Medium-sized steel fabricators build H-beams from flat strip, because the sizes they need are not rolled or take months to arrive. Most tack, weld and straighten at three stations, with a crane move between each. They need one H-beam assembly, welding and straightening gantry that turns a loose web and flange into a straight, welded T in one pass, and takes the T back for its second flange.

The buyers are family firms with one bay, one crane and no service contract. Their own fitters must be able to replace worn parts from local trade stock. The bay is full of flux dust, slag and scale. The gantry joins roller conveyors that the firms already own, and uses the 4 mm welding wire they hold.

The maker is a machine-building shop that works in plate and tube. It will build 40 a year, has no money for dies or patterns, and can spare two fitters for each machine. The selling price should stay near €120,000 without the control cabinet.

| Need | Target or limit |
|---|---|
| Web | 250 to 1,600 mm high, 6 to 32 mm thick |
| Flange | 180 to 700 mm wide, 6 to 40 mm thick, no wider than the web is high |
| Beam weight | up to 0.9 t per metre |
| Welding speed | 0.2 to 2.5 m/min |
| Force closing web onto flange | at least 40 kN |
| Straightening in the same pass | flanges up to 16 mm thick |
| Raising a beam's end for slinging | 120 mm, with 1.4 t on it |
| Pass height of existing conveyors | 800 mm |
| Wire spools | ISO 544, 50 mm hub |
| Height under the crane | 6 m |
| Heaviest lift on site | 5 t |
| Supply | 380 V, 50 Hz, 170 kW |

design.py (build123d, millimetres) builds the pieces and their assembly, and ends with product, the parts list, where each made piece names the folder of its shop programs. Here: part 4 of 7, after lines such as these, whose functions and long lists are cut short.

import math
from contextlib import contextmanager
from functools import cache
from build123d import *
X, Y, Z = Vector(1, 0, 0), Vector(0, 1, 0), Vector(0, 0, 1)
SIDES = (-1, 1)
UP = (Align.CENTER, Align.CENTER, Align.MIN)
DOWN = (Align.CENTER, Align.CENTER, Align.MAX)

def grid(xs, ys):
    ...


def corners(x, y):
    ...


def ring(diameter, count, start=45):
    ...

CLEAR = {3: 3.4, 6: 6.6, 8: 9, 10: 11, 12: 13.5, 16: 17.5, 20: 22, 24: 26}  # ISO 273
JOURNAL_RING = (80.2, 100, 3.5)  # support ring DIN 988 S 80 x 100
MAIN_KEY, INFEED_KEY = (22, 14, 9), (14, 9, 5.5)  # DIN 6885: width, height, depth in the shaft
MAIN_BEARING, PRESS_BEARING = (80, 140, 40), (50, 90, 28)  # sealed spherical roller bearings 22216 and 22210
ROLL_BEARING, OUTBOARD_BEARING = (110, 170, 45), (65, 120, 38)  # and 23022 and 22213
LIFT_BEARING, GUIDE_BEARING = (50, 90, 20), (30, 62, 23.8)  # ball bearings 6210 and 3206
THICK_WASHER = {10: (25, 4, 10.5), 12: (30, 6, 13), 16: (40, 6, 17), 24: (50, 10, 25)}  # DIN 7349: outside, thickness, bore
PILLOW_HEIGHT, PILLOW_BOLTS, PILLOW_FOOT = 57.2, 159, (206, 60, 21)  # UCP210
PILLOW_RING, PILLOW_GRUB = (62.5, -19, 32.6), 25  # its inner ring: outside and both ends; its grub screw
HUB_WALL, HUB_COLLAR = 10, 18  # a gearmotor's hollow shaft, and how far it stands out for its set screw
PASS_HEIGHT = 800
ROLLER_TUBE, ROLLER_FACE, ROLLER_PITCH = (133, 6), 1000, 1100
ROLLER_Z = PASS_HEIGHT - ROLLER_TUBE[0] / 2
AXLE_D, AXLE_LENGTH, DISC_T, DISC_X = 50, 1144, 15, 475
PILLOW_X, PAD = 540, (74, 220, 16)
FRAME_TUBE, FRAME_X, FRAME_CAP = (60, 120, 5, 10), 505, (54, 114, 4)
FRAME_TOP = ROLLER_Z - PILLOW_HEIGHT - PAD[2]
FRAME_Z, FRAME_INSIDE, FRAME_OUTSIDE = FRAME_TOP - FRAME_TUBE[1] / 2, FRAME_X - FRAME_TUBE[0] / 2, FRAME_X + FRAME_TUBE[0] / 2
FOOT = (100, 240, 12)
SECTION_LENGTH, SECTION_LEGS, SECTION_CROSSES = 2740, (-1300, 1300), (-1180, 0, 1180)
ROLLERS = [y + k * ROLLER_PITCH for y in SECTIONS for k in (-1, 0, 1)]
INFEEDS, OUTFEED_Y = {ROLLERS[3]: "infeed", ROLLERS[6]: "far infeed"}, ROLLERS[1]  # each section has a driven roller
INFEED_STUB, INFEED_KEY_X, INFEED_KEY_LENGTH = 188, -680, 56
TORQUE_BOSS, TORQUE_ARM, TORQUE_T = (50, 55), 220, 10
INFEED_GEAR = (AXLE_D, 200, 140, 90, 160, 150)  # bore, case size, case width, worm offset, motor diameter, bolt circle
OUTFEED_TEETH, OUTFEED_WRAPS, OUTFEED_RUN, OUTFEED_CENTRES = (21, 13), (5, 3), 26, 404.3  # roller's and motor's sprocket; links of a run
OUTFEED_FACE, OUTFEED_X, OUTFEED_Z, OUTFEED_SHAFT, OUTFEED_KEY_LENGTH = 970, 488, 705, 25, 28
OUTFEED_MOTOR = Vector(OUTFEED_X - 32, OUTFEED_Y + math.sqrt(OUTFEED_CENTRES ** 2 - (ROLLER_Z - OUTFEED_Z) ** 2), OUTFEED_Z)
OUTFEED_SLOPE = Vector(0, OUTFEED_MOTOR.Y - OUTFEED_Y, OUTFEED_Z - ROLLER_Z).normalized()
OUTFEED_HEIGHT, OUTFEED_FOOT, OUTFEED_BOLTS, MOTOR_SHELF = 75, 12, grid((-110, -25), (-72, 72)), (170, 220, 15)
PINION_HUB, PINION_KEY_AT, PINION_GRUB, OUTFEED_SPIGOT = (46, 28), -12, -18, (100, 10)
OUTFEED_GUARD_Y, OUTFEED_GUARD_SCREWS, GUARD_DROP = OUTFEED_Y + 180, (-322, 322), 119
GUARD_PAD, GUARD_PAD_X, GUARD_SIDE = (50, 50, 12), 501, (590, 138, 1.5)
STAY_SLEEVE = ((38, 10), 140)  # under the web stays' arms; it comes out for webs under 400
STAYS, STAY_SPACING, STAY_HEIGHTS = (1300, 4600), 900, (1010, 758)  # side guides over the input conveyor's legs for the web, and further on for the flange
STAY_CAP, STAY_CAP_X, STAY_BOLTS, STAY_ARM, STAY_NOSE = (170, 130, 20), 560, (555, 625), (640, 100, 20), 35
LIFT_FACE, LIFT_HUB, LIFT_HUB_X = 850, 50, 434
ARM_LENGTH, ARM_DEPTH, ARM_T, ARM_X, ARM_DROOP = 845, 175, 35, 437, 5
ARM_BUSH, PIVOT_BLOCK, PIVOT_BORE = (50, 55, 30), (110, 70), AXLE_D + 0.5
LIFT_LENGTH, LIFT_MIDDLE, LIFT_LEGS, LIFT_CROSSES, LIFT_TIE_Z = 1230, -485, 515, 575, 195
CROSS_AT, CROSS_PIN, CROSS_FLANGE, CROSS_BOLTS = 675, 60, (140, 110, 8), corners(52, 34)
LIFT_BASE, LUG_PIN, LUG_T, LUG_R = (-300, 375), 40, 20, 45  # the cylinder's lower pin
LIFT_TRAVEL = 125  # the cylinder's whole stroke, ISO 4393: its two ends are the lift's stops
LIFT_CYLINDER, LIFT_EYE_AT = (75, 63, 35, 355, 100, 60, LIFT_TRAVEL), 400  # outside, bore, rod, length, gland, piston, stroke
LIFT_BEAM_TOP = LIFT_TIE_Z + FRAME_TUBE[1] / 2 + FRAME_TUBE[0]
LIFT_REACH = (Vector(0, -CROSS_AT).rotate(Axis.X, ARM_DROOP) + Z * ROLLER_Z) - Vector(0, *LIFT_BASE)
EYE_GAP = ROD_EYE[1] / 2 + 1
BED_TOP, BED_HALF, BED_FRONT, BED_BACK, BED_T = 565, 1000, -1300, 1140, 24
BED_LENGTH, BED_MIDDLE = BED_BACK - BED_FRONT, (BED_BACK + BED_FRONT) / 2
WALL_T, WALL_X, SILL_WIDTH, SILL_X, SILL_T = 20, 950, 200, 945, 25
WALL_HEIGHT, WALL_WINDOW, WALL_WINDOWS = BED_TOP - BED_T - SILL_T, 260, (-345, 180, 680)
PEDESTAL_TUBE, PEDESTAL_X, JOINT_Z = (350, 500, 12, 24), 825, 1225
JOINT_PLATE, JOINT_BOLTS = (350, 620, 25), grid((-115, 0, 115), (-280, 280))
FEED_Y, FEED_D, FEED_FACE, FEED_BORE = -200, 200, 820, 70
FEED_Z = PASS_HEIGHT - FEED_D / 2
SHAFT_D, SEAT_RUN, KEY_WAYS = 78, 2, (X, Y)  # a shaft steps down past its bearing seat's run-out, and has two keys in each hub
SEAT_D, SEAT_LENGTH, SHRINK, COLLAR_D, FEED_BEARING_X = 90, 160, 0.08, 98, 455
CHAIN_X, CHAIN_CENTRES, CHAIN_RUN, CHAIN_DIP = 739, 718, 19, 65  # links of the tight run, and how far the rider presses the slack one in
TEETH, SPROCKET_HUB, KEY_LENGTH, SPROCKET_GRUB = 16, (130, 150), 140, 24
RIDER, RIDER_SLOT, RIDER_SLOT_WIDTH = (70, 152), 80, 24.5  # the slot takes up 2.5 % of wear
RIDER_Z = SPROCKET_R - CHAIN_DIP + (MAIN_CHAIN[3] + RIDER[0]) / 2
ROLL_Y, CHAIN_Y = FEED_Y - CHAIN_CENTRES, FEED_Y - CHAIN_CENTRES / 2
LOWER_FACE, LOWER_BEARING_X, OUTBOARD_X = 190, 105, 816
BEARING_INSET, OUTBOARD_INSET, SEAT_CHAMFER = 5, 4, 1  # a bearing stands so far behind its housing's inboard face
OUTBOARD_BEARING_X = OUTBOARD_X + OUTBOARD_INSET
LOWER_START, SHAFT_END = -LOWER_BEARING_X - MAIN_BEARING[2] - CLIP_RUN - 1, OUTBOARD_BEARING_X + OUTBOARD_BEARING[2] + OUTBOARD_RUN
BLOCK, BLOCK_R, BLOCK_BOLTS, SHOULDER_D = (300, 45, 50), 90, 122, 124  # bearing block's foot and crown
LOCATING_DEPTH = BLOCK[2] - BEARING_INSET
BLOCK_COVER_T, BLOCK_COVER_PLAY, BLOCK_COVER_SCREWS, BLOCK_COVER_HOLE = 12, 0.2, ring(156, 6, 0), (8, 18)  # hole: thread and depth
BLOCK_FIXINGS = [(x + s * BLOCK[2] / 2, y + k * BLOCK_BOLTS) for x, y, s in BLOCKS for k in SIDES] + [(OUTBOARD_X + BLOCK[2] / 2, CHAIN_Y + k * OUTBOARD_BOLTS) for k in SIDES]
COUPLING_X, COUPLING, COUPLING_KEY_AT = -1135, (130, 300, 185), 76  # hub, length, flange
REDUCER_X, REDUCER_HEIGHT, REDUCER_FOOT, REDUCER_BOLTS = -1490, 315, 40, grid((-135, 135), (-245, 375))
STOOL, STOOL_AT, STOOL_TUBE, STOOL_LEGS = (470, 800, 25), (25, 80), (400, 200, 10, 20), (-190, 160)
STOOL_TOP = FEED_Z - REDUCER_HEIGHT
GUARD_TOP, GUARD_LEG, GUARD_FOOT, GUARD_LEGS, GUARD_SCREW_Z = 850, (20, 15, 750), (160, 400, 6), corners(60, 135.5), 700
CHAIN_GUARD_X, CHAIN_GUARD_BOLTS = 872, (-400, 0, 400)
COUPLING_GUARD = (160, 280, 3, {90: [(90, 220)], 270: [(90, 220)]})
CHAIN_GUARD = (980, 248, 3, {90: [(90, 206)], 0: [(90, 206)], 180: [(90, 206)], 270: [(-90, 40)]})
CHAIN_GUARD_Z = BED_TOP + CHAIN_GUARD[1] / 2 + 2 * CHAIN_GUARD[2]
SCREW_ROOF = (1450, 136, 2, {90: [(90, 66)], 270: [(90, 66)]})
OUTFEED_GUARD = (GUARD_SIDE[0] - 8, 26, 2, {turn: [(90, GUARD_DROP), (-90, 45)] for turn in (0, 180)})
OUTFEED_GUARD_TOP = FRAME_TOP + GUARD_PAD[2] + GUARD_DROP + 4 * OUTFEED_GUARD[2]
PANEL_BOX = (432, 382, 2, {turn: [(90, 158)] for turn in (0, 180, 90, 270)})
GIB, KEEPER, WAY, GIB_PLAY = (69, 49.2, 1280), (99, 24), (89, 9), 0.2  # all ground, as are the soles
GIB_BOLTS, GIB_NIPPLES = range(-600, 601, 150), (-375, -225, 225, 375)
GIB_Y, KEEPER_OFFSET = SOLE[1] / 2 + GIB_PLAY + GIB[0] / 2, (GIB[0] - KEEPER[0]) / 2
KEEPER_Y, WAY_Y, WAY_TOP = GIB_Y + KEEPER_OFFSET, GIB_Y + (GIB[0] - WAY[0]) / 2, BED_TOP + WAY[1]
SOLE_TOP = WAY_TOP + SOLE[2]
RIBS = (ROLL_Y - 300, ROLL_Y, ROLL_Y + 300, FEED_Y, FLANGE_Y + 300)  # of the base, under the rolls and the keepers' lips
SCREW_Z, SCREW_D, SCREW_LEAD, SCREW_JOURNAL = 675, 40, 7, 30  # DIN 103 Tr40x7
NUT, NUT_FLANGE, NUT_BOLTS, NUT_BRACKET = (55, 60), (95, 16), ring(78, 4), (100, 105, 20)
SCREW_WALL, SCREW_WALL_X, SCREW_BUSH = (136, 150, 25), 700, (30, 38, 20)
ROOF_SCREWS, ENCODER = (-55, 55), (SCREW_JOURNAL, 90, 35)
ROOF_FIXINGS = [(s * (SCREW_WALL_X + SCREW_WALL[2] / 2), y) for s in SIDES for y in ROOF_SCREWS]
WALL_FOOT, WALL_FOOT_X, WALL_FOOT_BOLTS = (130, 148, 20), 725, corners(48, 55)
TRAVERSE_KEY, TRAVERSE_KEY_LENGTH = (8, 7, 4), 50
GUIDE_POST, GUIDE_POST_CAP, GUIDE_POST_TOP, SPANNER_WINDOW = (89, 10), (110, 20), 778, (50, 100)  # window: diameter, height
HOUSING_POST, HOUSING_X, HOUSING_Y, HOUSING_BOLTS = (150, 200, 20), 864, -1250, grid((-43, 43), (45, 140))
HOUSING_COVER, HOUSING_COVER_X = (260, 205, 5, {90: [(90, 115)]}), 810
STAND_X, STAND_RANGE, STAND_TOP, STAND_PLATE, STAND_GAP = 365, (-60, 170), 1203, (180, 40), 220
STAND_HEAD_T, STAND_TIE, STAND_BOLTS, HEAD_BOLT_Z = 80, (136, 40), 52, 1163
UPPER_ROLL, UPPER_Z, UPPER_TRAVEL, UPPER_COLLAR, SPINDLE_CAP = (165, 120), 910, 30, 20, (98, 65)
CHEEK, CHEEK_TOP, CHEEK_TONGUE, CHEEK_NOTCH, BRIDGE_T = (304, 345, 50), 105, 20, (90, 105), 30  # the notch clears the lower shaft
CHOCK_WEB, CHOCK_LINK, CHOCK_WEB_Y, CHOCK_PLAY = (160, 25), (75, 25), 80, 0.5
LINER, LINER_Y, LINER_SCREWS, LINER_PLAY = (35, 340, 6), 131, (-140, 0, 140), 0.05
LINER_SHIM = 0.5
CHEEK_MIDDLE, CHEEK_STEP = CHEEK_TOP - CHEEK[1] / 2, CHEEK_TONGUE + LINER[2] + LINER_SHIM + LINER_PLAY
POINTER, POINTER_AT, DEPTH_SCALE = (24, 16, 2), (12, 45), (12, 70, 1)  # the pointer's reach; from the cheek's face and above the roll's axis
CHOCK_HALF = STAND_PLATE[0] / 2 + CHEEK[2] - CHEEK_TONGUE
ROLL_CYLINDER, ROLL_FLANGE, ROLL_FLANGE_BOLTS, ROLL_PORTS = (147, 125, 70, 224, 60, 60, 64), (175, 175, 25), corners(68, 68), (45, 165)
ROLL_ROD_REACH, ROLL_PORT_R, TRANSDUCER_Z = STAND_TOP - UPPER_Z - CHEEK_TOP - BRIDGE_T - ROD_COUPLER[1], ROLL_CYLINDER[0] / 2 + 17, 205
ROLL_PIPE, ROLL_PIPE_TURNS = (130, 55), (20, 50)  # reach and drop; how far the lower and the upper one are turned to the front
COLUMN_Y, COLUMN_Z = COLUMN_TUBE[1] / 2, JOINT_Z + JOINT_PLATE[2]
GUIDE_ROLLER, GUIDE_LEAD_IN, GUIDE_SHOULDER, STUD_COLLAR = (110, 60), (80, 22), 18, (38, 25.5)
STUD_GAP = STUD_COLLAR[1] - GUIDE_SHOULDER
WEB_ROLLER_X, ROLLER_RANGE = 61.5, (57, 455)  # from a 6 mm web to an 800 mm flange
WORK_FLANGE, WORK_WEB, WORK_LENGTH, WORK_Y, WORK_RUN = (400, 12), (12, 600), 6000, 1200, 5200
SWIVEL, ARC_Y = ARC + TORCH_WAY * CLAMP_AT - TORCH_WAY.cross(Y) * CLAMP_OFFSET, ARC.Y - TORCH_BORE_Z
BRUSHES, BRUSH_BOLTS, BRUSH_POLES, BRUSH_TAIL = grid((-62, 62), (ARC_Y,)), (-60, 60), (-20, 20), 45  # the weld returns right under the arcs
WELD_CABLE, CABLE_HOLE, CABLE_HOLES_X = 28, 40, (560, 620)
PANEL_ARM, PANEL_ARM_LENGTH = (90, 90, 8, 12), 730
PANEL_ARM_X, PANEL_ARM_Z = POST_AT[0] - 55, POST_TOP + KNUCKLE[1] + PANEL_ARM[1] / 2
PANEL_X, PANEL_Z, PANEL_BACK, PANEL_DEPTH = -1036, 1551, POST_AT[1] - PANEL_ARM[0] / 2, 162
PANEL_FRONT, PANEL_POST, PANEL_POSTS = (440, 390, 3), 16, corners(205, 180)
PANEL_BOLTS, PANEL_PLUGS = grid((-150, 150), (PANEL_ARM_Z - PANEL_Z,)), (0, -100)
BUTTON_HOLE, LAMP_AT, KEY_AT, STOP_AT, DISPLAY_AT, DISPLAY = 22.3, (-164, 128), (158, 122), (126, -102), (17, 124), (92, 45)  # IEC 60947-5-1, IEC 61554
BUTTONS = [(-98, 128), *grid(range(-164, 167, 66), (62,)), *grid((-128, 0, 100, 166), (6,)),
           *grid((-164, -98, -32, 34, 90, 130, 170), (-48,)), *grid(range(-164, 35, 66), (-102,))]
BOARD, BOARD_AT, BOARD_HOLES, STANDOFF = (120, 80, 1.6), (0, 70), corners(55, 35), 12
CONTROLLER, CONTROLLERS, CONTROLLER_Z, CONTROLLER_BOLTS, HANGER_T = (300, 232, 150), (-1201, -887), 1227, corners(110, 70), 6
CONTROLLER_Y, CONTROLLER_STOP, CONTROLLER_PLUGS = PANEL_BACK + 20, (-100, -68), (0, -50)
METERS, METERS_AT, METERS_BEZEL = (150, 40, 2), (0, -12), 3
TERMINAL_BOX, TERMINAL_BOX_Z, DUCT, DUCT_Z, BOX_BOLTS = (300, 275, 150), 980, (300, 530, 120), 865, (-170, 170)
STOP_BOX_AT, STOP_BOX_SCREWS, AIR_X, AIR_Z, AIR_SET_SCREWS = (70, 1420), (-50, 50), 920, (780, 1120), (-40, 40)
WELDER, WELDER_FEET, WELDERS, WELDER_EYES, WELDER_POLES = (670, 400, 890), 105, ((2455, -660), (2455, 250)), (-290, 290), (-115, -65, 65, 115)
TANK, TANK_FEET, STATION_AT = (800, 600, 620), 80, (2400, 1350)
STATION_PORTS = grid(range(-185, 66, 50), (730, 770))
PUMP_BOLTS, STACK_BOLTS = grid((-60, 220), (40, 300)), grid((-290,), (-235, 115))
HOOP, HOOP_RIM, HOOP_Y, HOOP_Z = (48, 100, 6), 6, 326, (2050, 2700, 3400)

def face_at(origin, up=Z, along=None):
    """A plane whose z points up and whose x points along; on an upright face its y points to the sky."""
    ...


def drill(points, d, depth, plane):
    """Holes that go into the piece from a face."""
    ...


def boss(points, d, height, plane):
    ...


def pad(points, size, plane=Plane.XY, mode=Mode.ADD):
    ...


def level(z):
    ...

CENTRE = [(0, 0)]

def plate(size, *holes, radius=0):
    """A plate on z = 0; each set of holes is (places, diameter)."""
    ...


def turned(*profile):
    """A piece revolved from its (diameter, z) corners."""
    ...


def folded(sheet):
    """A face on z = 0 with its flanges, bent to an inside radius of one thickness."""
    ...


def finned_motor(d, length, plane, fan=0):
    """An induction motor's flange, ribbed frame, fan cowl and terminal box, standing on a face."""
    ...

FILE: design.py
def make_hanger():
    """Its origin lies between the two weld controllers."""
    middle = sum(CONTROLLERS) / 2
    with BuildPart() as hanger:
        with BuildSketch():
            RectangleRounded(590, 190, 10)
            Rectangle(300, PANEL_ARM_Z - PANEL_ARM[1] / 2 - CONTROLLER_Z, align=(Align.CENTER, Align.MIN))
        extrude(amount=HANGER_T)
        drill([(x - middle + u, v) for x in CONTROLLERS for u, v in CONTROLLER_BOLTS], CLEAR[8], HANGER_T, level(HANGER_T))
    return hanger.part


def make_panel_box():
    t = PANEL_BOX[2]
    with BuildPart() as box:
        add(folded(PANEL_BOX))
        drill(PANEL_BOLTS, CLEAR[8], t, level(t))
        drill(PANEL_POSTS, CLEAR[6], t, level(t))
        drill(BOARD_HOLES, CLEAR[3], t, face_at((*BOARD_AT, t)))
        drill(grid(PANEL_PLUGS, (PANEL_DEPTH / 2,)), 25, t, face_at((PANEL_FRONT[0] / 2, 0, 0), X))
    return box.part


def make_panel_pillar():
    length = PANEL_DEPTH - PANEL_BOX[2]
    with BuildPart() as pillar:
        Box(PANEL_POST, PANEL_POST, length, align=UP)
        drill(CENTRE, 6, 18, level(length))
        drill(CENTRE, 6, 18, face_at((0, 0, 0), -Z))
    return pillar.part


def make_panel_front():
    with BuildPart() as front:
        add(plate(PANEL_FRONT, ([*BUTTONS, LAMP_AT, KEY_AT, STOP_AT], BUTTON_HOLE), (PANEL_POSTS, CLEAR[6]), radius=6))
        pad([DISPLAY_AT], (*DISPLAY, PANEL_FRONT[2]), mode=Mode.SUBTRACT)
    return front.part


def make_button():
    return turned((0, -18), (22, -18), (22, 0), (29.5, 0), (29.5, 9), (25, 11), (22.5, 11), (22.5, 14), (0, 14))


def make_reset_key():
    with BuildPart() as lock:
        add(make_button())
        pad(CENTRE, (3, 10, 8), level(6), Mode.SUBTRACT)
    return lock.part


def make_stop_button():
    return turned((0, -18), (22, -18), (22, 0), (29.5, 0), (29.5, 11), (20, 11), (20, 20), (40, 22), (40, 33), (28, 39), (0, 39))


def make_contact_block():
    """Fixing nut and contacts; the panel's back lies on z = 0."""
    with BuildPart() as block:
        Cylinder(14, 8, align=DOWN)
        pad(CENTRE, (30, 40, 42), level(-50))
        drill(CENTRE, 22, 18, Plane.XY)
    return block.part


def make_speed_display():
    with BuildPart() as display:
        Box(DISPLAY[0] + 4, DISPLAY[1] + 3, 6, align=UP)
        Box(DISPLAY[0] - 0.6, DISPLAY[1] - 0.6, 70, align=DOWN)
        pad(CENTRE, (DISPLAY[0] + 1, 12, 6), level(-PANEL_FRONT[2] - 6.1))  # spring catches
        pad(CENTRE, (76, 28, 1), level(5), Mode.SUBTRACT)
    return display.part


def make_panel_plug():
    return turned((0, -14), (25, -14), (25, 0), (38, 0), (38, 22), (32, 24), (32, 55), (22, 70), (0, 70))


def make_controller_plug():
    return turned((0, -14), (25, -14), (25, 0), (32, 0), (32, 14), (26, 16), (26, 32), (16, 40), (0, 40))


def make_relay_board():
    return plate(BOARD, (BOARD_HOLES, 3.2))


def make_weld_controller():
    width, height, depth = CONTROLLER
    with BuildPart() as case:
        add(plate(CONTROLLER, radius=12))
        pad(CENTRE, (width - 36, height - 36, 10), level(depth - 10), Mode.SUBTRACT)
        with Locations((*METERS_AT, depth - 10)):
            add(plate((METERS[0] + 2 * METERS_BEZEL, METERS[1] + 2 * METERS_BEZEL, 2 * METERS[2]), radius=5))  # the bezel shuts the meters' window in
            add(plate(METERS), mode=Mode.SUBTRACT)
            add(plate((METERS[0] - 2 * METERS_BEZEL, METERS[1] - 2 * METERS_BEZEL, 2 * METERS[2]), radius=3), mode=Mode.SUBTRACT)
        boss(grid((-70, 70), (28,)), 28, 20, level(depth - 10))  # current and voltage knobs
        boss(grid((-40, 15, 70, 110), (-68,)), 16, 10, level(depth - 10))
        boss(grid((110,), (-32, 5, 60)), 12, 6, level(depth - 10))  # lamps
        drill([CONTROLLER_STOP], 22, 20, level(depth - 10))
        for s in SIDES:
            drill(grid(CONTROLLER_PLUGS, (0,)), 25, 16, face_at((s * width / 2, 0, depth / 2), X * s, Y))
        drill(CONTROLLER_BOLTS, 8, 16, face_at((0, 0, 0), -Z))
    return case.part


def wall_box(size):
    """A steel enclosure with a lid and two fixing ears."""
    with BuildPart() as box:
        add(plate((*size[:2], size[2] - 15), radius=6))
        pad(CENTRE, (size[0] + 4, size[1] + 4, 15), level(size[2] - 15))
        add(plate((size[0] + 70, 60, 4), (grid(BOX_BOLTS, (0,)), CLEAR[8])))
    return box.part


def make_hose_hoop():
    """It is welded on along x = 0."""
    with BuildPart() as hoop:
        with BuildSketch():
            with Locations((HOOP[0] / 2, 0)):
                RectangleRounded(*HOOP[:2], 5)
                RectangleRounded(HOOP[0] - 2 * HOOP_RIM, HOOP[1] - 2 * HOOP_RIM, 6, mode=Mode.SUBTRACT)
        extrude(amount=HOOP[2])
    return hoop.part


def make_stop_box():
    with BuildPart() as box:
        add(plate((72, 72, 55), radius=6))
        add(plate((30, 120, 4), (grid((0,), STOP_BOX_SCREWS), CLEAR[6])))
        drill(CENTRE, 22, 18, level(55))
    return box.part


def make_air_set():
    """Filter, regulator and gauge for the flux gates."""
    with BuildPart() as unit:
        add(plate((100, 40, 4), (grid(AIR_SET_SCREWS, (0,)), CLEAR[6])))
        Box(56, 56, 50, align=UP)
        boss(CENTRE, 42, 18, level(50))
        boss([(-33, 18)], 14, 30, level(20))  # outlet elbow
        boss(CENTRE, 36, 135, face_at((0, 55, 26), -Y))
    return unit.part


def make_air_valve():
    with BuildPart() as valve:
        add(plate((100, 24, 4), (grid(AIR_SET_SCREWS, (0,)), CLEAR[6])))
        add(plate((56, 46, 36), radius=4))
    return valve.part


def make_welding_source():
    """Its front faces -x."""
    length, width, height = WELDER
    front = face_at((-length / 2, 0, WELDER_FEET), -X)
    with BuildPart() as case:
        pad(CENTRE, WELDER, level(WELDER_FEET))
        fillet(case.edges().filter_by(Axis.X).group_by(Axis.Z)[-1], 12)
        pad(corners(length / 2 - 70, width / 2 - 40), (90, 70, WELDER_FEET))
        with Locations(*grid((-length / 2 + 70, length / 2 - 70), (0,))):
            add(plate((90, width + 70, 5), (grid((0,), (-width / 2 - 18, width / 2 + 18)), CLEAR[12])))  # skids for M12 floor anchors
        for s in SIDES:
            side = face_at((0, s * width / 2, WELDER_FEET), Y * s)
            pad(grid((s * 255,), range(70, 590, 26)), (75, 12, 8), side.offset(-8), Mode.SUBTRACT)  # louvres
            pad([(0, 645)], (length, 4, 2), side.offset(-2), Mode.SUBTRACT)  # seam of the hood
            boss(grid((-310, 310), (35, 330, 625, 665)), 12, 3, side)  # screws
        pad([(0, 760)], (300, 150, 12), front.offset(-12), Mode.SUBTRACT)  # control panel
        pad(grid((0,), range(300, 620, 32)), (280, 16, 8), front.offset(-8), Mode.SUBTRACT)
        boss(grid((-70, 70), (740,)), 30, 26, front.offset(-12))
        boss(grid(WELDER_POLES, (130,)), 40, 30, front)  # output terminals
        drill(grid(WELDER_EYES, (0,)), 16, 34, level(WELDER_FEET + height))
    return case.part


def make_eye_bolt():
    with BuildPart() as bolt:
        Cylinder(17.5, 10, align=UP)
        Cylinder(8, 27, align=DOWN)
        with Locations(face_at((0, 0, 34), Y)):
            Torus(24.5, 7)
    return bolt.part


def make_oil_tank():
    top = TANK_FEET + TANK[2]
    with BuildPart() as tank:
        pad(CENTRE, TANK, level(TANK_FEET))
        fillet(tank.edges().filter_by(Axis.Z), 30)
        pad(CENTRE, (TANK[0] + 30, TANK[1] + 30, 30), level(top - 30))
        pad(corners(TANK[0] / 2 - 70, TANK[1] / 2 - 70), (80, 80, TANK_FEET))
        with Locations(*grid((-TANK[0] / 2 + 70, TANK[0] / 2 - 70), (0,))):
            add(plate((80, TANK[1] + 70, 5), (grid((0,), (-TANK[1] / 2 - 18, TANK[1] / 2 + 18)), CLEAR[12])))  # skids for M12 floor anchors
        pad([(-330, 560)], (36, 130, 14), face_at((0, -TANK[1] / 2, 0), -Y))  # level gauge
        boss([(-220, -TANK[1] / 2 - 30)], 80, 200, level(top - 230))  # return filter
        boss([(300, -200)], 70, 70, level(top))  # filler
        drill(PUMP_BOLTS + STACK_BOLTS, 12, 25, level(top))
    return tank.part


def make_pump_motor():
    top = TANK_FEET + TANK[2]
    with BuildPart() as motor:
        finned_motor(230, 400, face_at((250, 170, top + 260), -X, Y))
        boss(CENTRE, 140, 130, face_at((250, 170, top + 260), X))  # pump
        pad([(100, 170)], (220, 180, 180), level(top))
        pad([(80, 170)], (320, 290, 12), level(top))
        drill(PUMP_BOLTS, CLEAR[12], 12, level(top + 12))
    return motor.part


def make_valve_stack():
    top = TANK_FEET + TANK[2]
    with BuildPart() as stack:
        pad([(-290, -60)], (110, 310, 160), level(top))
        pad([(-290, -60)], (110, 390, 12), level(top))
        drill(STACK_BOLTS, CLEAR[12], 12, level(top + 12))
        for y, _ in STATION_PORTS[::2]:
            pad([(-290, y)], (70, 46, 110), level(top + 160))
            boss(CENTRE, 38, 230, face_at((-405, y, top + 240), X))  # solenoids
            boss(CENTRE, 28, 150, face_at((-385, y, top + 185), X))  # holding valves
    return stack.part


def make_t_beam():
    with BuildPart() as beam:
        with BuildSketch():
            Rectangle(*WORK_FLANGE, align=(Align.CENTER, Align.MIN))
            Rectangle(WORK_WEB[0], WORK_WEB[1] + WORK_FLANGE[1], align=(Align.CENTER, Align.MIN))
        extrude(amount=WORK_LENGTH)
    return beam.part


# ---------------------------------------------------------------- the line, in the order in which it is put together

AT, BODIES, ORDER, JOINS, MOUNTED = {}, {"frame": []}, [], [], []
JOINTS, STOPS, LOOPS, COUPLES, DRIVES, TOOLS = [], [], [], [], [], []
BENCHES = [(ORDER, "frame")]


def at(x, y, z, up=Z, along=None):
    return Location(face_at((x, y, z), up, along))


def top_of(place):
    return place.z_axis.direction


def on_face(place, points, z=0, flip=False):
    """Places on a piece's face, such as those of its screws."""
    return [place * Pos(u, v, z) * Rot(180 * flip, 0, 0) for u, v in points]


def handed(s, x, back, z, thickness):
    """A flat piece that faces the front, and is turned over for the left side."""
    return at(s * x, back, z, -Y) if s > 0 else at(s * x, back - thickness, z, Y)


def approach(way, travel):
    """From one side, or along a list of moves from the piece's place outward."""
    if isinstance(way, list):
        return {"path": [list(move) for move in way]}
    return {"from": [round(v, 5) + 0.0 for v in way], "travel": travel}


def put(name, places, way=None, body=None, travel=None, together=False, **joins):
    """Fits copies of a piece, each from way or from its own +z; together: in one step with the piece before."""
    steps, body = BENCHES[-1][0], body or BENCHES[-1][1]
    places, copies = places if isinstance(places, list) else [places], []
    for k, place in enumerate(places):
        AT.setdefault(name, []).append(place)
        copies.append(f"{name}-{len(AT[name])}")
        source = approach(top_of(place) if way is None else way, travel)
        if together:
            next(step for step in reversed(steps) if together[k] in step.get("put", ()))["put"].append(copies[-1])
        elif k and steps[-1] == {**steps[-1], **source}:
            steps[-1]["put"].append(copies[-1])
        else:
            steps.append({"put": copies[-1:], **source})
    BODIES.setdefault(body, []).extend(copies)
    JOINS.extend((copies, others, kind) for kind, others in joins.items())
    return copies


@contextmanager
def aside(name, way, travel=None, body=None):
    """What is put inside is built on a bench, and then fitted as one."""
    BENCHES.append(([], body or BENCHES[-1][1]))
    yield
    steps = BENCHES.pop()[0]
    BENCHES[-1][0].extend([{"group": name, "steps": steps}, {"put": ["@" + name], **approach(way, travel)}])


def joint(name, kind, on, place, axis, moves=None, **words):
    JOINTS.append({"name": name, "type": kind, "on": on, "moves": moves or name, "at": list(place), "axis": list(axis), **words})


def stops(name, ends, *between):
    STOPS.extend({"joint": name, "at": end, "between": list(between)} for end in ends)


def drive(name, by, rated, peak, speed):
    DRIVES.append({"joint": name, "by": by, "rated": rated, "peak": peak, "speed": speed, "brake": False})


def bearing(kind, places, housing, inner_body, way=None):
    """Presses bearings into their housings, and gives their inner rings."""
    outer = put(f"{kind} bearing outer ring", places, way, press=housing)
    return put(f"{kind} bearing inner ring", places, body=inner_body, together=outer)


def bearing_pair(kind, place, half, housings, carrier):
    """Two bearings with a tube between their inner rings, which slide onto a standing axle."""
    bearing(kind, place * at(-half, 0, 0, -X), housings, carrier)
    put(f"{kind} distance tube", place * at(-half, 0, 0, X), body=carrier, travel=2 * half + 60)
    bearing(kind, place * at(half, 0, 0, X), housings, carrier)


def stud_roller(name, piece, place, carrier, grip):
    """A roller on a double-row bearing and a stud, which is bolted through grip of plate."""
    seat = place * Pos(0, 0, STUD_COLLAR[1])
    with aside(name + " on its stud", top_of(place), 40, carrier):
        with aside(name, top_of(place), 70, name):
            roller = put(piece, place * Pos(0, 0, STUD_GAP))
            bearing("Guide", seat, roller, carrier)
            put("Bore circlip", seat * Pos(0, 0, GUIDE_BEARING[2]))
        put("Roller stud", place, -top_of(place))
        put("Circlip 30", seat * Pos(0, 0, GUIDE_BEARING[2]))
    put("Thick washer 16", on_face(place, CENTRE, -grip, True), body=carrier)
    put("Bolt M16x35", on_face(place, CENTRE, -grip - THICK_WASHER[16][1], True), body=carrier)
    joint(name, "hinge", carrier, place.position, top_of(place))


def side(s):
    return "left" if s < 0 else "right"


def gearmotor(name, place, body):
    """A hollow-shaft gearmotor or encoder, with its set screw on top."""
    case = put(name, place)
    return case + put(f"{name} hub", place * Rot(0, 0, 90), body=body, together=case)


def lock_hub(size, place, body):
    put("Set screw M8x10", place * at(0, size[0] / 2 + HUB_WALL, size[2] + HUB_COLLAR / 2, Y), body=body)


def frame_on_legs(rail, y, length, crosses, legs):
    rails = put(rail, [at(s * FRAME_X, y - length / 2, FRAME_Z, Y) for s in SIDES], Z)
    put("Frame cross", [at(-FRAME_INSIDE, y + v, FRAME_Z, X) for v in crosses], Z, weld=rails)
    put("Frame cap", [at(s * FRAME_X, y + k * length / 2, FRAME_Z, Y * k) for k in SIDES for s in SIDES], weld=rails)
    posts = put("Frame leg", [at(s * FRAME_X, y + v, FOOT[2]) for s in SIDES for v in legs], -Z, weld=rails)
    MOUNTED.extend(put("Foot plate", [at(s * FRAME_X, y + v, 0) for s in SIDES for v in legs], -Z, weld=posts))
    return rails, posts


def roller_name(y):
    return {**INFEEDS, OUTFEED_Y: "outfeed"}.get(y, f"roller {ROLLERS.index(y) + 1}")


def build_infeed_drive(y):
    name, arm = INFEEDS[y], at(-FRAME_OUTSIDE - TORQUE_BOSS[1], y, ROLLER_Z, -X)
    put("Infeed key", at(INFEED_KEY_X, y, ROLLER_Z + AXLE_D / 2 - INFEED_KEY[2]), body=name)
    with aside(f"{name} drive", -X, 200):
        unit = gearmotor("Infeed gearmotor", arm * Pos(0, 0, TORQUE_T), name)
        put("Torque arm", arm, X)
        put("Screw M8x25", on_face(arm, ring(INFEED_GEAR[5], 4), flip=True))
    put("Bolt M16x30", on_face(arm, [(-TORQUE_ARM, FRAME_Z - ROLLER_Z)], TORQUE_T))
    lock_hub(INFEED_GEAR, arm * Pos(0, 0, TORQUE_T), name)
    drive(name, unit, 180, 360, 170)  # 0.75 kW, 50:1: 12 m/min


def build_outfeed_drive(sprocket):
    motor = Pos(OUTFEED_MOTOR)
    teeth = at(OUTFEED_X, OUTFEED_MOTOR.Y, OUTFEED_Z, X, OUTFEED_SLOPE)
    with aside("outfeed drive", Z, 200, "outfeed motor"):
        case = put("Outfeed gearmotor", motor, body="frame")
        shaft = put("Outfeed gearmotor shaft", teeth, together=case)
        put("Outfeed key", teeth * at(OUTFEED_SHAFT / 2 - TRAVERSE_KEY[2], 0, PINION_KEY_AT, X, Z), [OUTFEED_SLOPE * 6, X * 60])
        pinion = put("Outfeed pinion", teeth)
        put("Set screw M6x6", teeth * at(OUTFEED_SHAFT / 2 - TRAVERSE_KEY[2] + TRAVERSE_KEY[1] + 6, 0, PINION_GRUB, X))
    put("Screw M10x25", on_face(motor, OUTFEED_BOLTS, OUTFEED_FOOT - OUTFEED_HEIGHT))
    chain = put("Outfeed chain", teeth * Pos(-OUTFEED_CENTRES / 2, 0, 0))
    ORDER[-1] = {"put": chain, "in_place": "wound"}
    with aside("outfeed guard", Z, 200):
        rim = put("Outfeed guard", at(OUTFEED_X, OUTFEED_GUARD_Y, OUTFEED_GUARD_TOP, -Z, Y))
        put("Inner guard side", at(OUTFEED_X - OUTFEED_GUARD[1] / 2 - GUARD_SIDE[2], OUTFEED_GUARD_Y, OUTFEED_GUARD_TOP, X), -X, weld=rim)
        put("Outer guard side", at(OUTFEED_X + OUTFEED_GUARD[1] / 2, OUTFEED_GUARD_Y, OUTFEED_GUARD_TOP, X), weld=rim)
    put("Screw M6x12", [at(OUTFEED_X, OUTFEED_GUARD_Y + v, FRAME_TOP + GUARD_PAD[2] + OUTFEED_GUARD[2]) for v in OUTFEED_GUARD_SCREWS])
    joint("outfeed motor", "hinge", "frame", teeth.position, X)
    COUPLES.append({"follows": "outfeed", "drive": "outfeed motor", "between": sprocket + pinion, "belt": chain[0]})
    drive("outfeed motor", case + shaft, 100, 200, 280)  # 0.55 kW, 30:1: 12 m/min


def build_conveyor(number, middle):
    rollers = [y for y in ROLLERS if abs(y - middle) <= ROLLER_PITCH]
    infeeds = [y for y in rollers if y in INFEEDS]
    stays = [(plate_name, s, y + k * STAY_SPACING, STAY_HEIGHTS[k]) for y in STAYS if abs(y - middle) < SECTION_LENGTH / 2
             for k, plate_name in enumerate(("web", "flange")) for s in SIDES]
    with aside(f"conveyor frame {number}", Z, 300):
        rails, _ = frame_on_legs("Conveyor rail", middle, SECTION_LENGTH, SECTION_CROSSES, SECTION_LEGS)
        put("Bearing pad", [at(s * PILLOW_X, y, FRAME_TOP, Z, X * s) for y in rollers for s in SIDES], weld=rails)
        put("Torque boss", [at(-FRAME_OUTSIDE, y + TORQUE_ARM, FRAME_Z, -X) for y in infeeds], weld=rails)
        for plate_name, s, y, z in stays:
            post = put(f"{plate_name.title()} stay post", at(s * FRAME_X, y, FRAME_TOP), weld=rails)
            put("Stay cap", at(s * STAY_CAP_X, y, z - STAY_CAP[2], Z, X * s), weld=post)
        if OUTFEED_Y in rollers:
            put("Hose hoop", [at(FRAME_OUTSIDE, y + 200, FRAME_Z, Y, X) for y in rollers], X, weld=rails)
            put("Motor shelf", Pos(OUTFEED_MOTOR - Z * (OUTFEED_HEIGHT + MOTOR_SHELF[2])), -X, weld=rails)
            put("Guard pad", [at(GUARD_PAD_X, OUTFEED_GUARD_Y + v, FRAME_TOP) for v in OUTFEED_GUARD_SCREWS], weld=rails)
    for y in rollers:
        name, short = roller_name(y), (ROLLER_FACE - OUTFEED_FACE) * (y == OUTFEED_Y)
        joint(name, "hinge", "frame", (0, y, ROLLER_Z), X)
        blocks = [at(s * PILLOW_X, y, ROLLER_Z, X * s) for s in SIDES]
        with aside(name, Z, 200, name):
            if y in INFEEDS:
                shaft = put("Infeed shaft", at(AXLE_LENGTH / 2, y, ROLLER_Z, -X, Z))
            else:
                shaft = put("Roller shaft", at(-AXLE_LENGTH / 2, y, ROLLER_Z, X))
            discs = put("Roller disc", [at(s * DISC_X - short * (s > 0), y, ROLLER_Z, X * s) for s in SIDES], travel=300, weld=shaft)
            put("Outfeed tube" if short else "Roller tube", at(-ROLLER_FACE / 2, y, ROLLER_Z, X), travel=AXLE_LENGTH, weld=discs)
            if short:
                sprocket = put("Outfeed sprocket", at(OUTFEED_X, y, ROLLER_Z, X, -OUTFEED_SLOPE), travel=140, weld=shaft)
            put("Pillow ring", blocks, together=put("Pillow block", blocks, body="frame", travel=260))
            put("Set screw M10x8", [at(s * (PILLOW_X + PILLOW_GRUB), y, ROLLER_Z + AXLE_D / 2 + 8) for s in SIDES])
        put("Washer bolt M16x40", on_face(Pos(0, y, FRAME_TOP + PAD[2]), corners(PILLOW_X, PILLOW_BOLTS / 2), PILLOW_FOOT[2]))
    for y in infeeds:
        build_infeed_drive(y)
    if OUTFEED_Y in rollers:
        build_outfeed_drive(sprocket)
    for plate_name, s, y, z in stays:
        web = plate_name == "web"
        if web:
            put("Stay sleeve", [at(s * u, y, z) for u in STAY_BOLTS])
            z += STAY_SLEEVE[1]
        x = s * (WEB_ROLLER_X + (0 if web else (WORK_FLANGE[0] - WORK_WEB[0]) / 2))
        with aside(f"{side(s)} {plate_name} stay {number}", Z, 100):
            put("Stay arm", at(x, y, z, Z, X * s))
            stud_roller(f"{side(s)} {plate_name} stay roller {number}", "Guide roller", at(x, y, z, -Z) if web else at(x, y, z + STAY_ARM[2]), "frame", STAY_ARM[2])
        put("Washer bolt M16x180" if web else "Washer bolt M16x40", [at(s * u, y, z + STAY_ARM[2]) for u in STAY_BOLTS])


def lift_roller(name, place, carrier):
    with aside(name, Z, 250, name):
        tube = put("Lift tube", place * at(-LIFT_FACE / 2, 0, 0, X))
        hubs = put("Lift hub", [place * at(s * (LIFT_HUB_X - LIFT_HUB), 0, 0, X * s) for s in SIDES], weld=tube)
        bearing_pair("Lift", place, LIFT_HUB_X - LIFT_BEARING[2], hubs, carrier)
    put("Roller spacer", [place * at(s * LIFT_HUB_X, 0, 0, X * s) for s in SIDES], Z, carrier, 150)
    joint(name, "hinge", carrier, place.position, X)

def build_lift(name, y):
    arms, pivot = f"{name} arms", Pos(0, y, ROLLER_Z) * Rot(ARM_DROOP, 0, 0)
    cross, tip = pivot * Pos(0, -CROSS_AT, 0), pivot * Pos(0, -ARM_LENGTH, 0)
    base, push = Vector(0, y + LIFT_BASE[0], LIFT_BASE[1]), LIFT_REACH.normalized()
    blocks = [s * (FRAME_INSIDE + PIVOT_BLOCK[1] / 2) for s in SIDES]
    joint(arms, "hinge", "frame", pivot.position, -X)
    joint(f"{name} cylinder", "hinge", "frame", base, X)
    LOOPS.append({"between": [name, arms], "at": list(cross.position), "axis": list(X)})
    with aside(f"{name} frame", Z, 300):
        rails, legs = frame_on_legs("Lift rail", y + LIFT_MIDDLE, LIFT_LENGTH, (-LIFT_CROSSES, LIFT_CROSSES), (-LIFT_LEGS, LIFT_LEGS))
        ties = []
        for s in SIDES:
            ties += put("Lift tie", at(s * FRAME_X, y + LIFT_MIDDLE - LIFT_LEGS + FRAME_TUBE[1] / 2, LIFT_TIE_Z, Y), X * s, weld=legs)
        beam = put("Lift beam", at(-FRAME_X - 10, base.Y, LIFT_BEAM_TOP - FRAME_TUBE[0] / 2, X, Z), weld=ties)
        put("Lift lug", [at(s * EYE_GAP, base.Y, base.Z, X * s) for s in SIDES], Z, weld=beam)
        put("Pivot block", [at(x - PIVOT_BLOCK[1] / 2, y, ROLLER_Z, X) for x in blocks], Z, weld=rails)
    with aside(arms, Z, 600, arms):
        cylinder = at(*(base + push * LIFT_EYE_AT), -push, X)
        barrel = put("Lift barrel", cylinder, body=f"{name} cylinder")
        ram = barrel + put("Lift rod", cylinder, body=name, together=barrel)
        drive(name, ram, 31000, 37000, 20)  # bore 63 at 10 MPa, relief at 12: about 17 kN at the roller
        joint(name, "slide", f"{name} cylinder", base, push, range=[0, LIFT_TRAVEL], holds_by=ram)  # the valve on the barrel shuts the oil in under the piston
        put("Cross pin", cross * at(-ARM_X, 0, 0, X))
        for s in SIDES:
            flange = cross * at(s * (ARM_X - CROSS_FLANGE[2]), 0, 0, X * s)
            put("Cross flange", flange)
            arm = put("Lift arm", pivot * at(s * (ARM_X + ARM_T / 2) - ARM_T / 2, 0, 0, X), X * s)
            put("Bush 50", pivot * at(s * ARM_X, 0, 0, X * s), press=arm)
            put("Bolt M16x60", cross * at(s * (ARM_X + ARM_T), 0, 0, X * s))
            put("Bolt M12x25", on_face(flange, CROSS_BOLTS, flip=True))
        lift_roller(f"{name} roller", tip, arms)
        put("Lift axle", tip * at(-ARM_X - ARM_T, 0, 0, X))
        put("Set screw M12x60", [tip * at(s * (ARM_X + ARM_T / 2), -AXLE_D / 2 - 60, 0, -Y) for s in SIDES])
    lift_roller(f"{name} fixed roller", pivot, "frame")
    put("Pivot axle", at(-FRAME_INSIDE - PIVOT_BLOCK[1], y, ROLLER_Z, X))
    put("Set screw M12x20", [at(x, y + AXLE_D / 2 + 20, ROLLER_Z, Y) for x in blocks])
    put("Lug pin", at(-EYE_GAP - LUG_T, base.Y, base.Z, X), -X)
    put("Circlip 40", at(EYE_GAP + LUG_T + 0.5, base.Y, base.Z, X))


def build_base():
    middle = SILL_T + WALL_HEIGHT / 2
    with aside("base", Z, 300):
        sills = put("Base sill", [at(s * SILL_X, BED_MIDDLE, 0, Z, X * s) for s in SIDES])
        walls = put("Base wall", [at(s * WALL_X, BED_MIDDLE, middle, X * s, Y) for s in SIDES], Z, weld=sills)
        ribs = put("Base rib", [at(0, y + WALL_T / 2, middle, -Y) for y in RIBS], Z, weld=walls + sills)
        bed = put("Bed plate", at(0, 0, BED_TOP - BED_T), weld=walls + ribs)
        for s in SIDES:
            box = put(f"{side(s).title()} pedestal", at(s * PEDESTAL_X, COLUMN_Y, BED_TOP), weld=bed)
            put("Pedestal top", at(s * PEDESTAL_X, COLUMN_Y, JOINT_Z - JOINT_PLATE[2]), weld=box)
            put("Housing post", at(s * HOUSING_X, HOUSING_Y, BED_TOP, Y), Z, weld=bed)
    put("Cable bush", [at(s * x, ARC_Y, BED_TOP) for s in SIDES for x in CABLE_HOLES_X], press=bed)
    MOUNTED.extend(sills)


def keys_on(shaft, z, d=SHAFT_D):
    """The places of a main shaft's two keys."""
    return [shaft * at(*(way * (d / 2 - MAIN_KEY[2]) + Z * z), way, Z) for way in KEY_WAYS]


def floating_bearing(kind, x, y, shafts):
    """Presses a bearing onto its shaft. Its outer ring is coated with anti-fretting paste, and stays free in its housing."""
    place = at(x, y, FEED_Z, X)
    outer = put(f"{kind} bearing outer ring", place, body="frame", travel=SHAFT_END - x + 30)
    put(f"{kind} bearing inner ring", place, together=outer, press=shafts)


def fit_blocks(x, y, body, shafts):
    seat = at(-x, y, FEED_Z, -X)
    face = seat * Pos(0, 0, LOCATING_DEPTH)
    with aside(f"{body} locating block", -X, 780, "frame"):
        block = put("Locating block", face)
        JOINS.append((bearing("Main", seat, block, body), shafts, "press"))
        put("Locating cover", on_face(face, CENTRE, flip=True), -X)
        put("Screw M8x25", on_face(face, BLOCK_COVER_SCREWS, BLOCK_COVER_T))
    floating_bearing("Main", x, y, shafts)
    for s in SIDES:
        behind = at(s * (x + MAIN_BEARING[2]), y, FEED_Z, X * s)
        put("Support ring 80", behind, travel=780)
        put("Circlip 80", behind * Pos(0, 0, JOURNAL_RING[2]), travel=780)
    put("Bearing block", at(x - BEARING_INSET, y, FEED_Z, -X), X, "frame", 780)
    put("Sprocket key", keys_on(at(0, y, FEED_Z, X, Z), CHAIN_X))
    sprocket = put("Sprocket", at(CHAIN_X, y, FEED_Z, X, Z), travel=220)
    put("Set screw M12x20", at(CHAIN_X + SPROCKET_GRUB, y, FEED_Z + grub_height(SHAFT_D)))
    floating_bearing("Outboard", OUTBOARD_BEARING_X, y, shafts)
    put("Circlip 65", at(OUTBOARD_BEARING_X + OUTBOARD_BEARING[2], y, FEED_Z, X))
    return sprocket


def grub_height(d):
    """The top of a 20 mm set screw that bears on a main shaft's key."""
    return d / 2 - MAIN_KEY[2] + MAIN_KEY[1] + 20


def build_rolls():
    with aside("feed roller", [Z * 300, Y * -150, Z * 600], body="feed"):
        barrel = put("Feed barrel", at(-FEED_FACE / 2, FEED_Y, FEED_Z, X))
        journals = [put(name, at(0, FEED_Y, FEED_Z, X * s, Z), press=barrel)[0] for name, s in (("Drive journal", -1), ("Chain journal", 1))]
        sprockets = fit_blocks(FEED_BEARING_X, FEED_Y, "feed", journals)
    with aside("lower roll", Z, 700, "lower roll"):
        shaft = put("Lower shaft", at(0, ROLL_Y, FEED_Z, X, Z))
        put("Lower roll", at(-LOWER_FACE / 2, ROLL_Y, FEED_Z, X), -X, travel=260, press=shaft)
        sprockets += fit_blocks(LOWER_BEARING_X, ROLL_Y, "lower roll", shaft)
    chain = put("Chain", at(CHAIN_X, CHAIN_Y, FEED_Z, X))
    ORDER[-1] = {"put": chain, "in_place": "wound"}
    with aside("outboard frame", X, 100):
        put("Outboard frame", at(OUTBOARD_X, CHAIN_Y, FEED_Z, -X))
        rider = at(OUTBOARD_X, CHAIN_Y, FEED_Z + RIDER_Z, X)
        put("Chain rider", rider * Pos(0, 0, -RIDER[1]), -X)
        put("Thick washer 24", rider * Pos(0, 0, BLOCK[2]))
        put("Bolt M24x100", rider * Pos(0, 0, BLOCK[2] + THICK_WASHER[24][1]))
    # Both sprockets are set 2 mm off the outboard frame with a feeler before these bolts are tightened.
    put("Bolt M20x65", on_face(Pos(0, 0, BED_TOP), BLOCK_FIXINGS, BLOCK[1]), travel=400)
    put("Chain guard", at(CHAIN_GUARD_X, CHAIN_Y, CHAIN_GUARD_Z, -X), X)
    put("Screw M8x16", [at(CHAIN_GUARD_X + 25, CHAIN_Y + y, BED_TOP + CHAIN_GUARD[2]) for y in CHAIN_GUARD_BOLTS])
    put("Earth brush", [at(x, y, BED_TOP) for x, y in BRUSHES])
    put("Bolt M12x30", [at(x, y + v, BED_TOP + 12) for x, y in BRUSHES for v in BRUSH_BOLTS])
    joint("feed", "hinge", "frame", (0, FEED_Y, FEED_Z), X)
    joint("lower roll", "hinge", "frame", (0, ROLL_Y, FEED_Z), X)
    COUPLES.append({"follows": "lower roll", "drive": "feed", "between": sprockets[::-1], "belt": chain[0]})


def build_main_drive():
    stool = Pos(REDUCER_X + STOOL_AT[0], FEED_Y + STOOL_AT[1], 0)
    put("Coupling key", keys_on(at(0, FEED_Y, FEED_Z, -X, Z), -COUPLING_X - COUPLING_KEY_AT), body="feed")
    put("Coupling", at(COUPLING_X, FEED_Y, FEED_Z, X, Z), -X, "feed")
    with aside("stool", -X, 300):
        sole = put("Stool sole", stool)
        put("Stool top", stool * Pos(0, 0, STOOL_TOP - STOOL[2]), weld=put("Stool leg", on_face(stool, grid((0,), STOOL_LEGS), STOOL[2]), weld=sole))
    with aside("reducer", -X, 500):
        case = put("Reducer", at(REDUCER_X, FEED_Y, FEED_Z))
        shaft = put("Reducer shaft", at(REDUCER_X, FEED_Y, FEED_Z, X, Z), body="feed", together=case)
        put("Coupling key", keys_on(at(COUPLING_X, FEED_Y, FEED_Z, X, Z), -COUPLING_KEY_AT, MAIN_BEARING[0]), body="feed")
    for s in SIDES:
        put("Bolt M24x65", on_face(Pos(REDUCER_X, FEED_Y, STOOL_TOP), [p for p in REDUCER_BOLTS if s * p[0] > 0], REDUCER_FOOT), [Z * 70, X * s * 280])
    put("Set screw M12x20", [at(COUPLING_X + s * COUPLING_KEY_AT, FEED_Y, FEED_Z + grub_height(d)) for s, d in zip(SIDES, (MAIN_BEARING[0], SHAFT_D))], body="feed")
    drive("feed", case + shaft, 7200, 11000, 29)  # 4 kW, 300:1: 3 m/min
    put("Coupling guard", at(COUPLING_X, FEED_Y, GUARD_TOP, -Z), Z)
    skirt = COUPLING_GUARD[1] / 2 + 2 * COUPLING_GUARD[2]
    put("Screw M8x12", [at(COUPLING_X + x, FEED_Y + k * skirt, GUARD_SCREW_Z, Y * k) for k in SIDES for x, _ in GUARD_LEGS[::2]])
    MOUNTED.extend(sole)


def build_guard_stand():
    with aside("guard stand", Z, 300):
        foot = put("Guard foot", at(COUPLING_X, FEED_Y, 0))
        put("Guard leg", on_face(Pos(COUPLING_X, FEED_Y, 0), GUARD_LEGS, GUARD_FOOT[2]), weld=foot)
    MOUNTED.extend(foot)


def build_traverse(name, y, line, x, travel, size, torques):
    """Two carriages between gibs, moved together or apart by a left- and right-hand screw."""
    screw_name = f"{name} screw"
    mount, tail = (at(s * (SCREW_WALL_X + SCREW_WALL[2]), line, SCREW_Z, X * s) for s in SIDES)
    gibs = [at(0, y + v * GIB_Y, WAY_TOP + GIB[1] / 2, X * v) for v in SIDES]
    joint(screw_name, "hinge", "frame", (0, line, SCREW_Z), X, range=[round(v * 360 / SCREW_LEAD) for v in travel])
    put("Way strip", [at(0, y + v * WAY_Y, BED_TOP + WAY[1] / 2, X * v) for v in SIDES], Z)
    with aside(f"{name} traverse", Z, 700):
        screw = put("Lead screw", at(0, line, SCREW_Z, -X, Z), body=screw_name)
        for s in SIDES:
            carriage = f"{side(s)} {name}"
            joint(carriage, "slide", "frame", (s * x, y, WAY_TOP), X * s)
            with aside(carriage, X * s, 800, carriage):
                sole = put("Stand sole" if y == ROLL_Y else "Guide sole", at(s * x, y, WAY_TOP, Z, X * s))
                put("Nut bracket", at(s * x - NUT_BRACKET[2] / 2, line, SCREW_Z, X), Z, weld=sole)
                if y == ROLL_Y:
                    put("Stand plate", [at(s * x, y + v * (STAND_GAP + STAND_PLATE[1]) / 2, SOLE_TOP, Z, X * -v) for v in SIDES], weld=sole)
                else:
                    post = put("Guide post", at(s * x, y, SOLE_TOP), weld=sole)
                    put("Guide post cap", at(s * x, y, GUIDE_POST_TOP - GUIDE_POST_CAP[1]), weld=post)
                    stud_roller(f"{side(s)} flange roller", "Guide roller", at(s * x, y, GUIDE_POST_TOP), carriage, GUIDE_POST_CAP[1])
            flange = at(s * (x + NUT_BRACKET[2] / 2), line, SCREW_Z, X * s)
            nut = put("Lead nut", flange, body=carriage, travel=560)
            put("Screw M8x30", on_face(flange, NUT_BOLTS, NUT_FLANGE[1]), body=carriage)
            COUPLES.append({"follows": carriage, "drive": screw_name, "ratio": SCREW_LEAD / 360, "between": nut + screw, "unit": True})
            with aside(f"{carriage} wall", X * s, 140):
                wall = at(s * SCREW_WALL_X, line, SCREW_Z, X * s)
                foot = put("Wall foot", at(s * WALL_FOOT_X, line, BED_TOP))
                put("Screw bush", wall, X * -s, press=put("Screw wall", wall, Z, weld=foot))
    put("Bolt M12x40", [at(s * WALL_FOOT_X + u, line + v, BED_TOP + WALL_FOOT[2]) for s in SIDES for u, v in WALL_FOOT_BOLTS])
    put("Traverse key", mount * at(0, SCREW_JOURNAL / 2 - TRAVERSE_KEY[2], size[2] / 2, Y, Z), body=screw_name)
    drive(screw_name, gearmotor(f"{name.capitalize()} gearmotor", mount, screw_name), *torques, 560)  # 11 mm/s
    put("Screw M8x40", on_face(mount, ring(size[5], 4), -SCREW_WALL[2], True))
    lock_hub(size, mount, screw_name)
    gearmotor("Encoder", tail, screw_name)
    put("Screw M8x40", on_face(tail, ring(size[5], 4), -SCREW_WALL[2], True))
    lock_hub(ENCODER, tail, screw_name)
    put("Gib", gibs, Z)
    put("Grease nipple", [gib * at(GIB[0] / 2, 0, z, X) for gib in gibs for z in GIB_NIPPLES])
    put("Keeper", [at(0, y + v * KEEPER_Y, WAY_TOP + GIB[1] + KEEPER[1] / 2, X * v) for v in SIDES], Z)
    put("Bolt M20x110", [at(u, y + v * KEEPER_Y, WAY_TOP + GIB[1] + KEEPER[1]) for u in GIB_BOLTS for v in SIDES])
    roof = at(0, line, BED_TOP + WALL_FOOT[2] + SCREW_WALL[1] + SCREW_ROOF[2], -Z)
    put("Screw roof", roof, Z)
    put("Screw M8x16", on_face(roof, ROOF_FIXINGS, flip=True))


def build_stand(s):
    stand, chock, roll = (f"{side(s)} {word}" for word in ("stand", "straightener", "upper roll"))
    axis, head = at(s * STAND_X, ROLL_Y, UPPER_Z, X * s), at(s * STAND_X, ROLL_Y, STAND_TOP)
    middle, bridge = Pos(axis.position), UPPER_Z + CHEEK_TOP
    faces = [middle * at(k * s * CHOCK_HALF, 0, 0, X * k * s) for k in SIDES]
    liners = [p for face in faces for p in on_face(face, grid((-LINER_Y, LINER_Y), (CHEEK_MIDDLE,)), CHEEK_STEP - CHEEK[2] - LINER_SHIM - LINER[2], True)]
    pointer = middle * at(s * (POINTER_AT[0] - CHOCK_HALF), -CHEEK[0] / 2, POINTER_AT[1], -Y, X * s)
    joint(chock, "slide", stand, axis.position, Z, range=[-UPPER_TRAVEL, UPPER_TRAVEL])
    joint(roll, "hinge", chock, axis.position, X)
    put("Depth scale", pointer * Pos(POINTER[0] + 2, 0, STAND_GAP / 2 + STAND_PLATE[1] - CHEEK[0] / 2), body=stand, glue=[copy for copy in BODIES[stand] if "plate" in copy])
    with aside(chock, Z, 560, chock):
        webs = put("Chock web", [middle * at(0, k * CHOCK_WEB_Y, CHEEK_TOP - CHOCK_WEB[0] / 2, Y * k) for k in SIDES])
        cheeks = put("Roll cheek", faces[0], weld=webs) + put("Chock cheek", faces[1], weld=webs)
        put("Chock link", [middle * at(0, k * CHOCK_WEB_Y, CHEEK_TOP - CHEEK[1] + CHOCK_LINK[0] / 2, Y * k) for k in SIDES], weld=cheeks)
        put("Chock bridge", at(s * STAND_X, ROLL_Y, bridge), weld=webs + cheeks)
        put("Chock shim", [liner * Pos(0, 0, -LINER[2] - LINER_SHIM) for liner in liners])
        put("Chock liner", liners)
        put("Sunk screw M6x16", [p for liner in liners for p in on_face(liner, grid((0,), LINER_SCREWS), -1)])
        inner = bearing("Roll", faces[0] * Pos(0, 0, -ROLL_BEARING[2]), cheeks, roll) + bearing("Main", faces[1] * Pos(0, 0, -MAIN_BEARING[2]), cheeks, roll)
        with aside(roll, X * -s, 260, roll):
            spindle = put("Roll spindle", axis, press=inner)
            put("Upper roll", axis * Pos(0, 0, -CHOCK_HALF - UPPER_COLLAR - UPPER_ROLL[1]), X * -s, press=spindle)
        put("Spindle cap", axis * Pos(0, 0, CHOCK_HALF), body=roll)
        put("Screw M16x70", axis * Pos(0, 0, CHOCK_HALF + SPINDLE_CAP[1] - 20), body=roll)
        put("Rod coupler", at(s * STAND_X, ROLL_Y, bridge + BRIDGE_T))
        put("Depth pointer", pointer)
        put("Screw M6x12", pointer * Pos(0, 0, POINTER[2]))
        put("Stand tie", at(s * STAND_X, ROLL_Y, PASS_HEIGHT, Y), Y, stand, 300)  # it goes down into the stand in the chock's window
    put("Stand head", head, X * s, stand)
    for k in SIDES:
        face = at(s * STAND_X, ROLL_Y + k * (STAND_GAP / 2 + STAND_PLATE[1]), 0, Y * k)
        put("Bolt M16x60", on_face(face, grid((-STAND_BOLTS, 0, STAND_BOLTS), (HEAD_BOLT_Z,)) + grid((-STAND_BOLTS, STAND_BOLTS), (PASS_HEIGHT,))), body=stand)
    cylinder = head * Rot(0, 0, -90 * s)
    barrel = put("Roll barrel", cylinder, body=stand)
    drive(chock, barrel + put("Roll rod", head, body=chock, together=barrel), 153000, 172000, 5)  # bore 125 at 12.5 MPa, relief at 14
    put("Bolt M16x45", on_face(head, ROLL_FLANGE_BOLTS, ROLL_FLANGE[2]), body=stand)
    put("Roll pipe", [head * at(s * ROLL_PORT_R, 0, z, X * s, (-Z).rotate(Axis.X, -turn)) for z, turn in zip(ROLL_PORTS, ROLL_PIPE_TURNS)], body=stand)
    front = HOUSING_Y - HOUSING_COVER[2]
    put(f"{side(s).title()} housing cover", at(s * HOUSING_COVER_X, front, BED_TOP + 8 + HOUSING_COVER[1] / 2, Y), -Y)
    put("Bolt M16x25", on_face(at(s * HOUSING_X, front, BED_TOP, -Y), HOUSING_BOLTS))
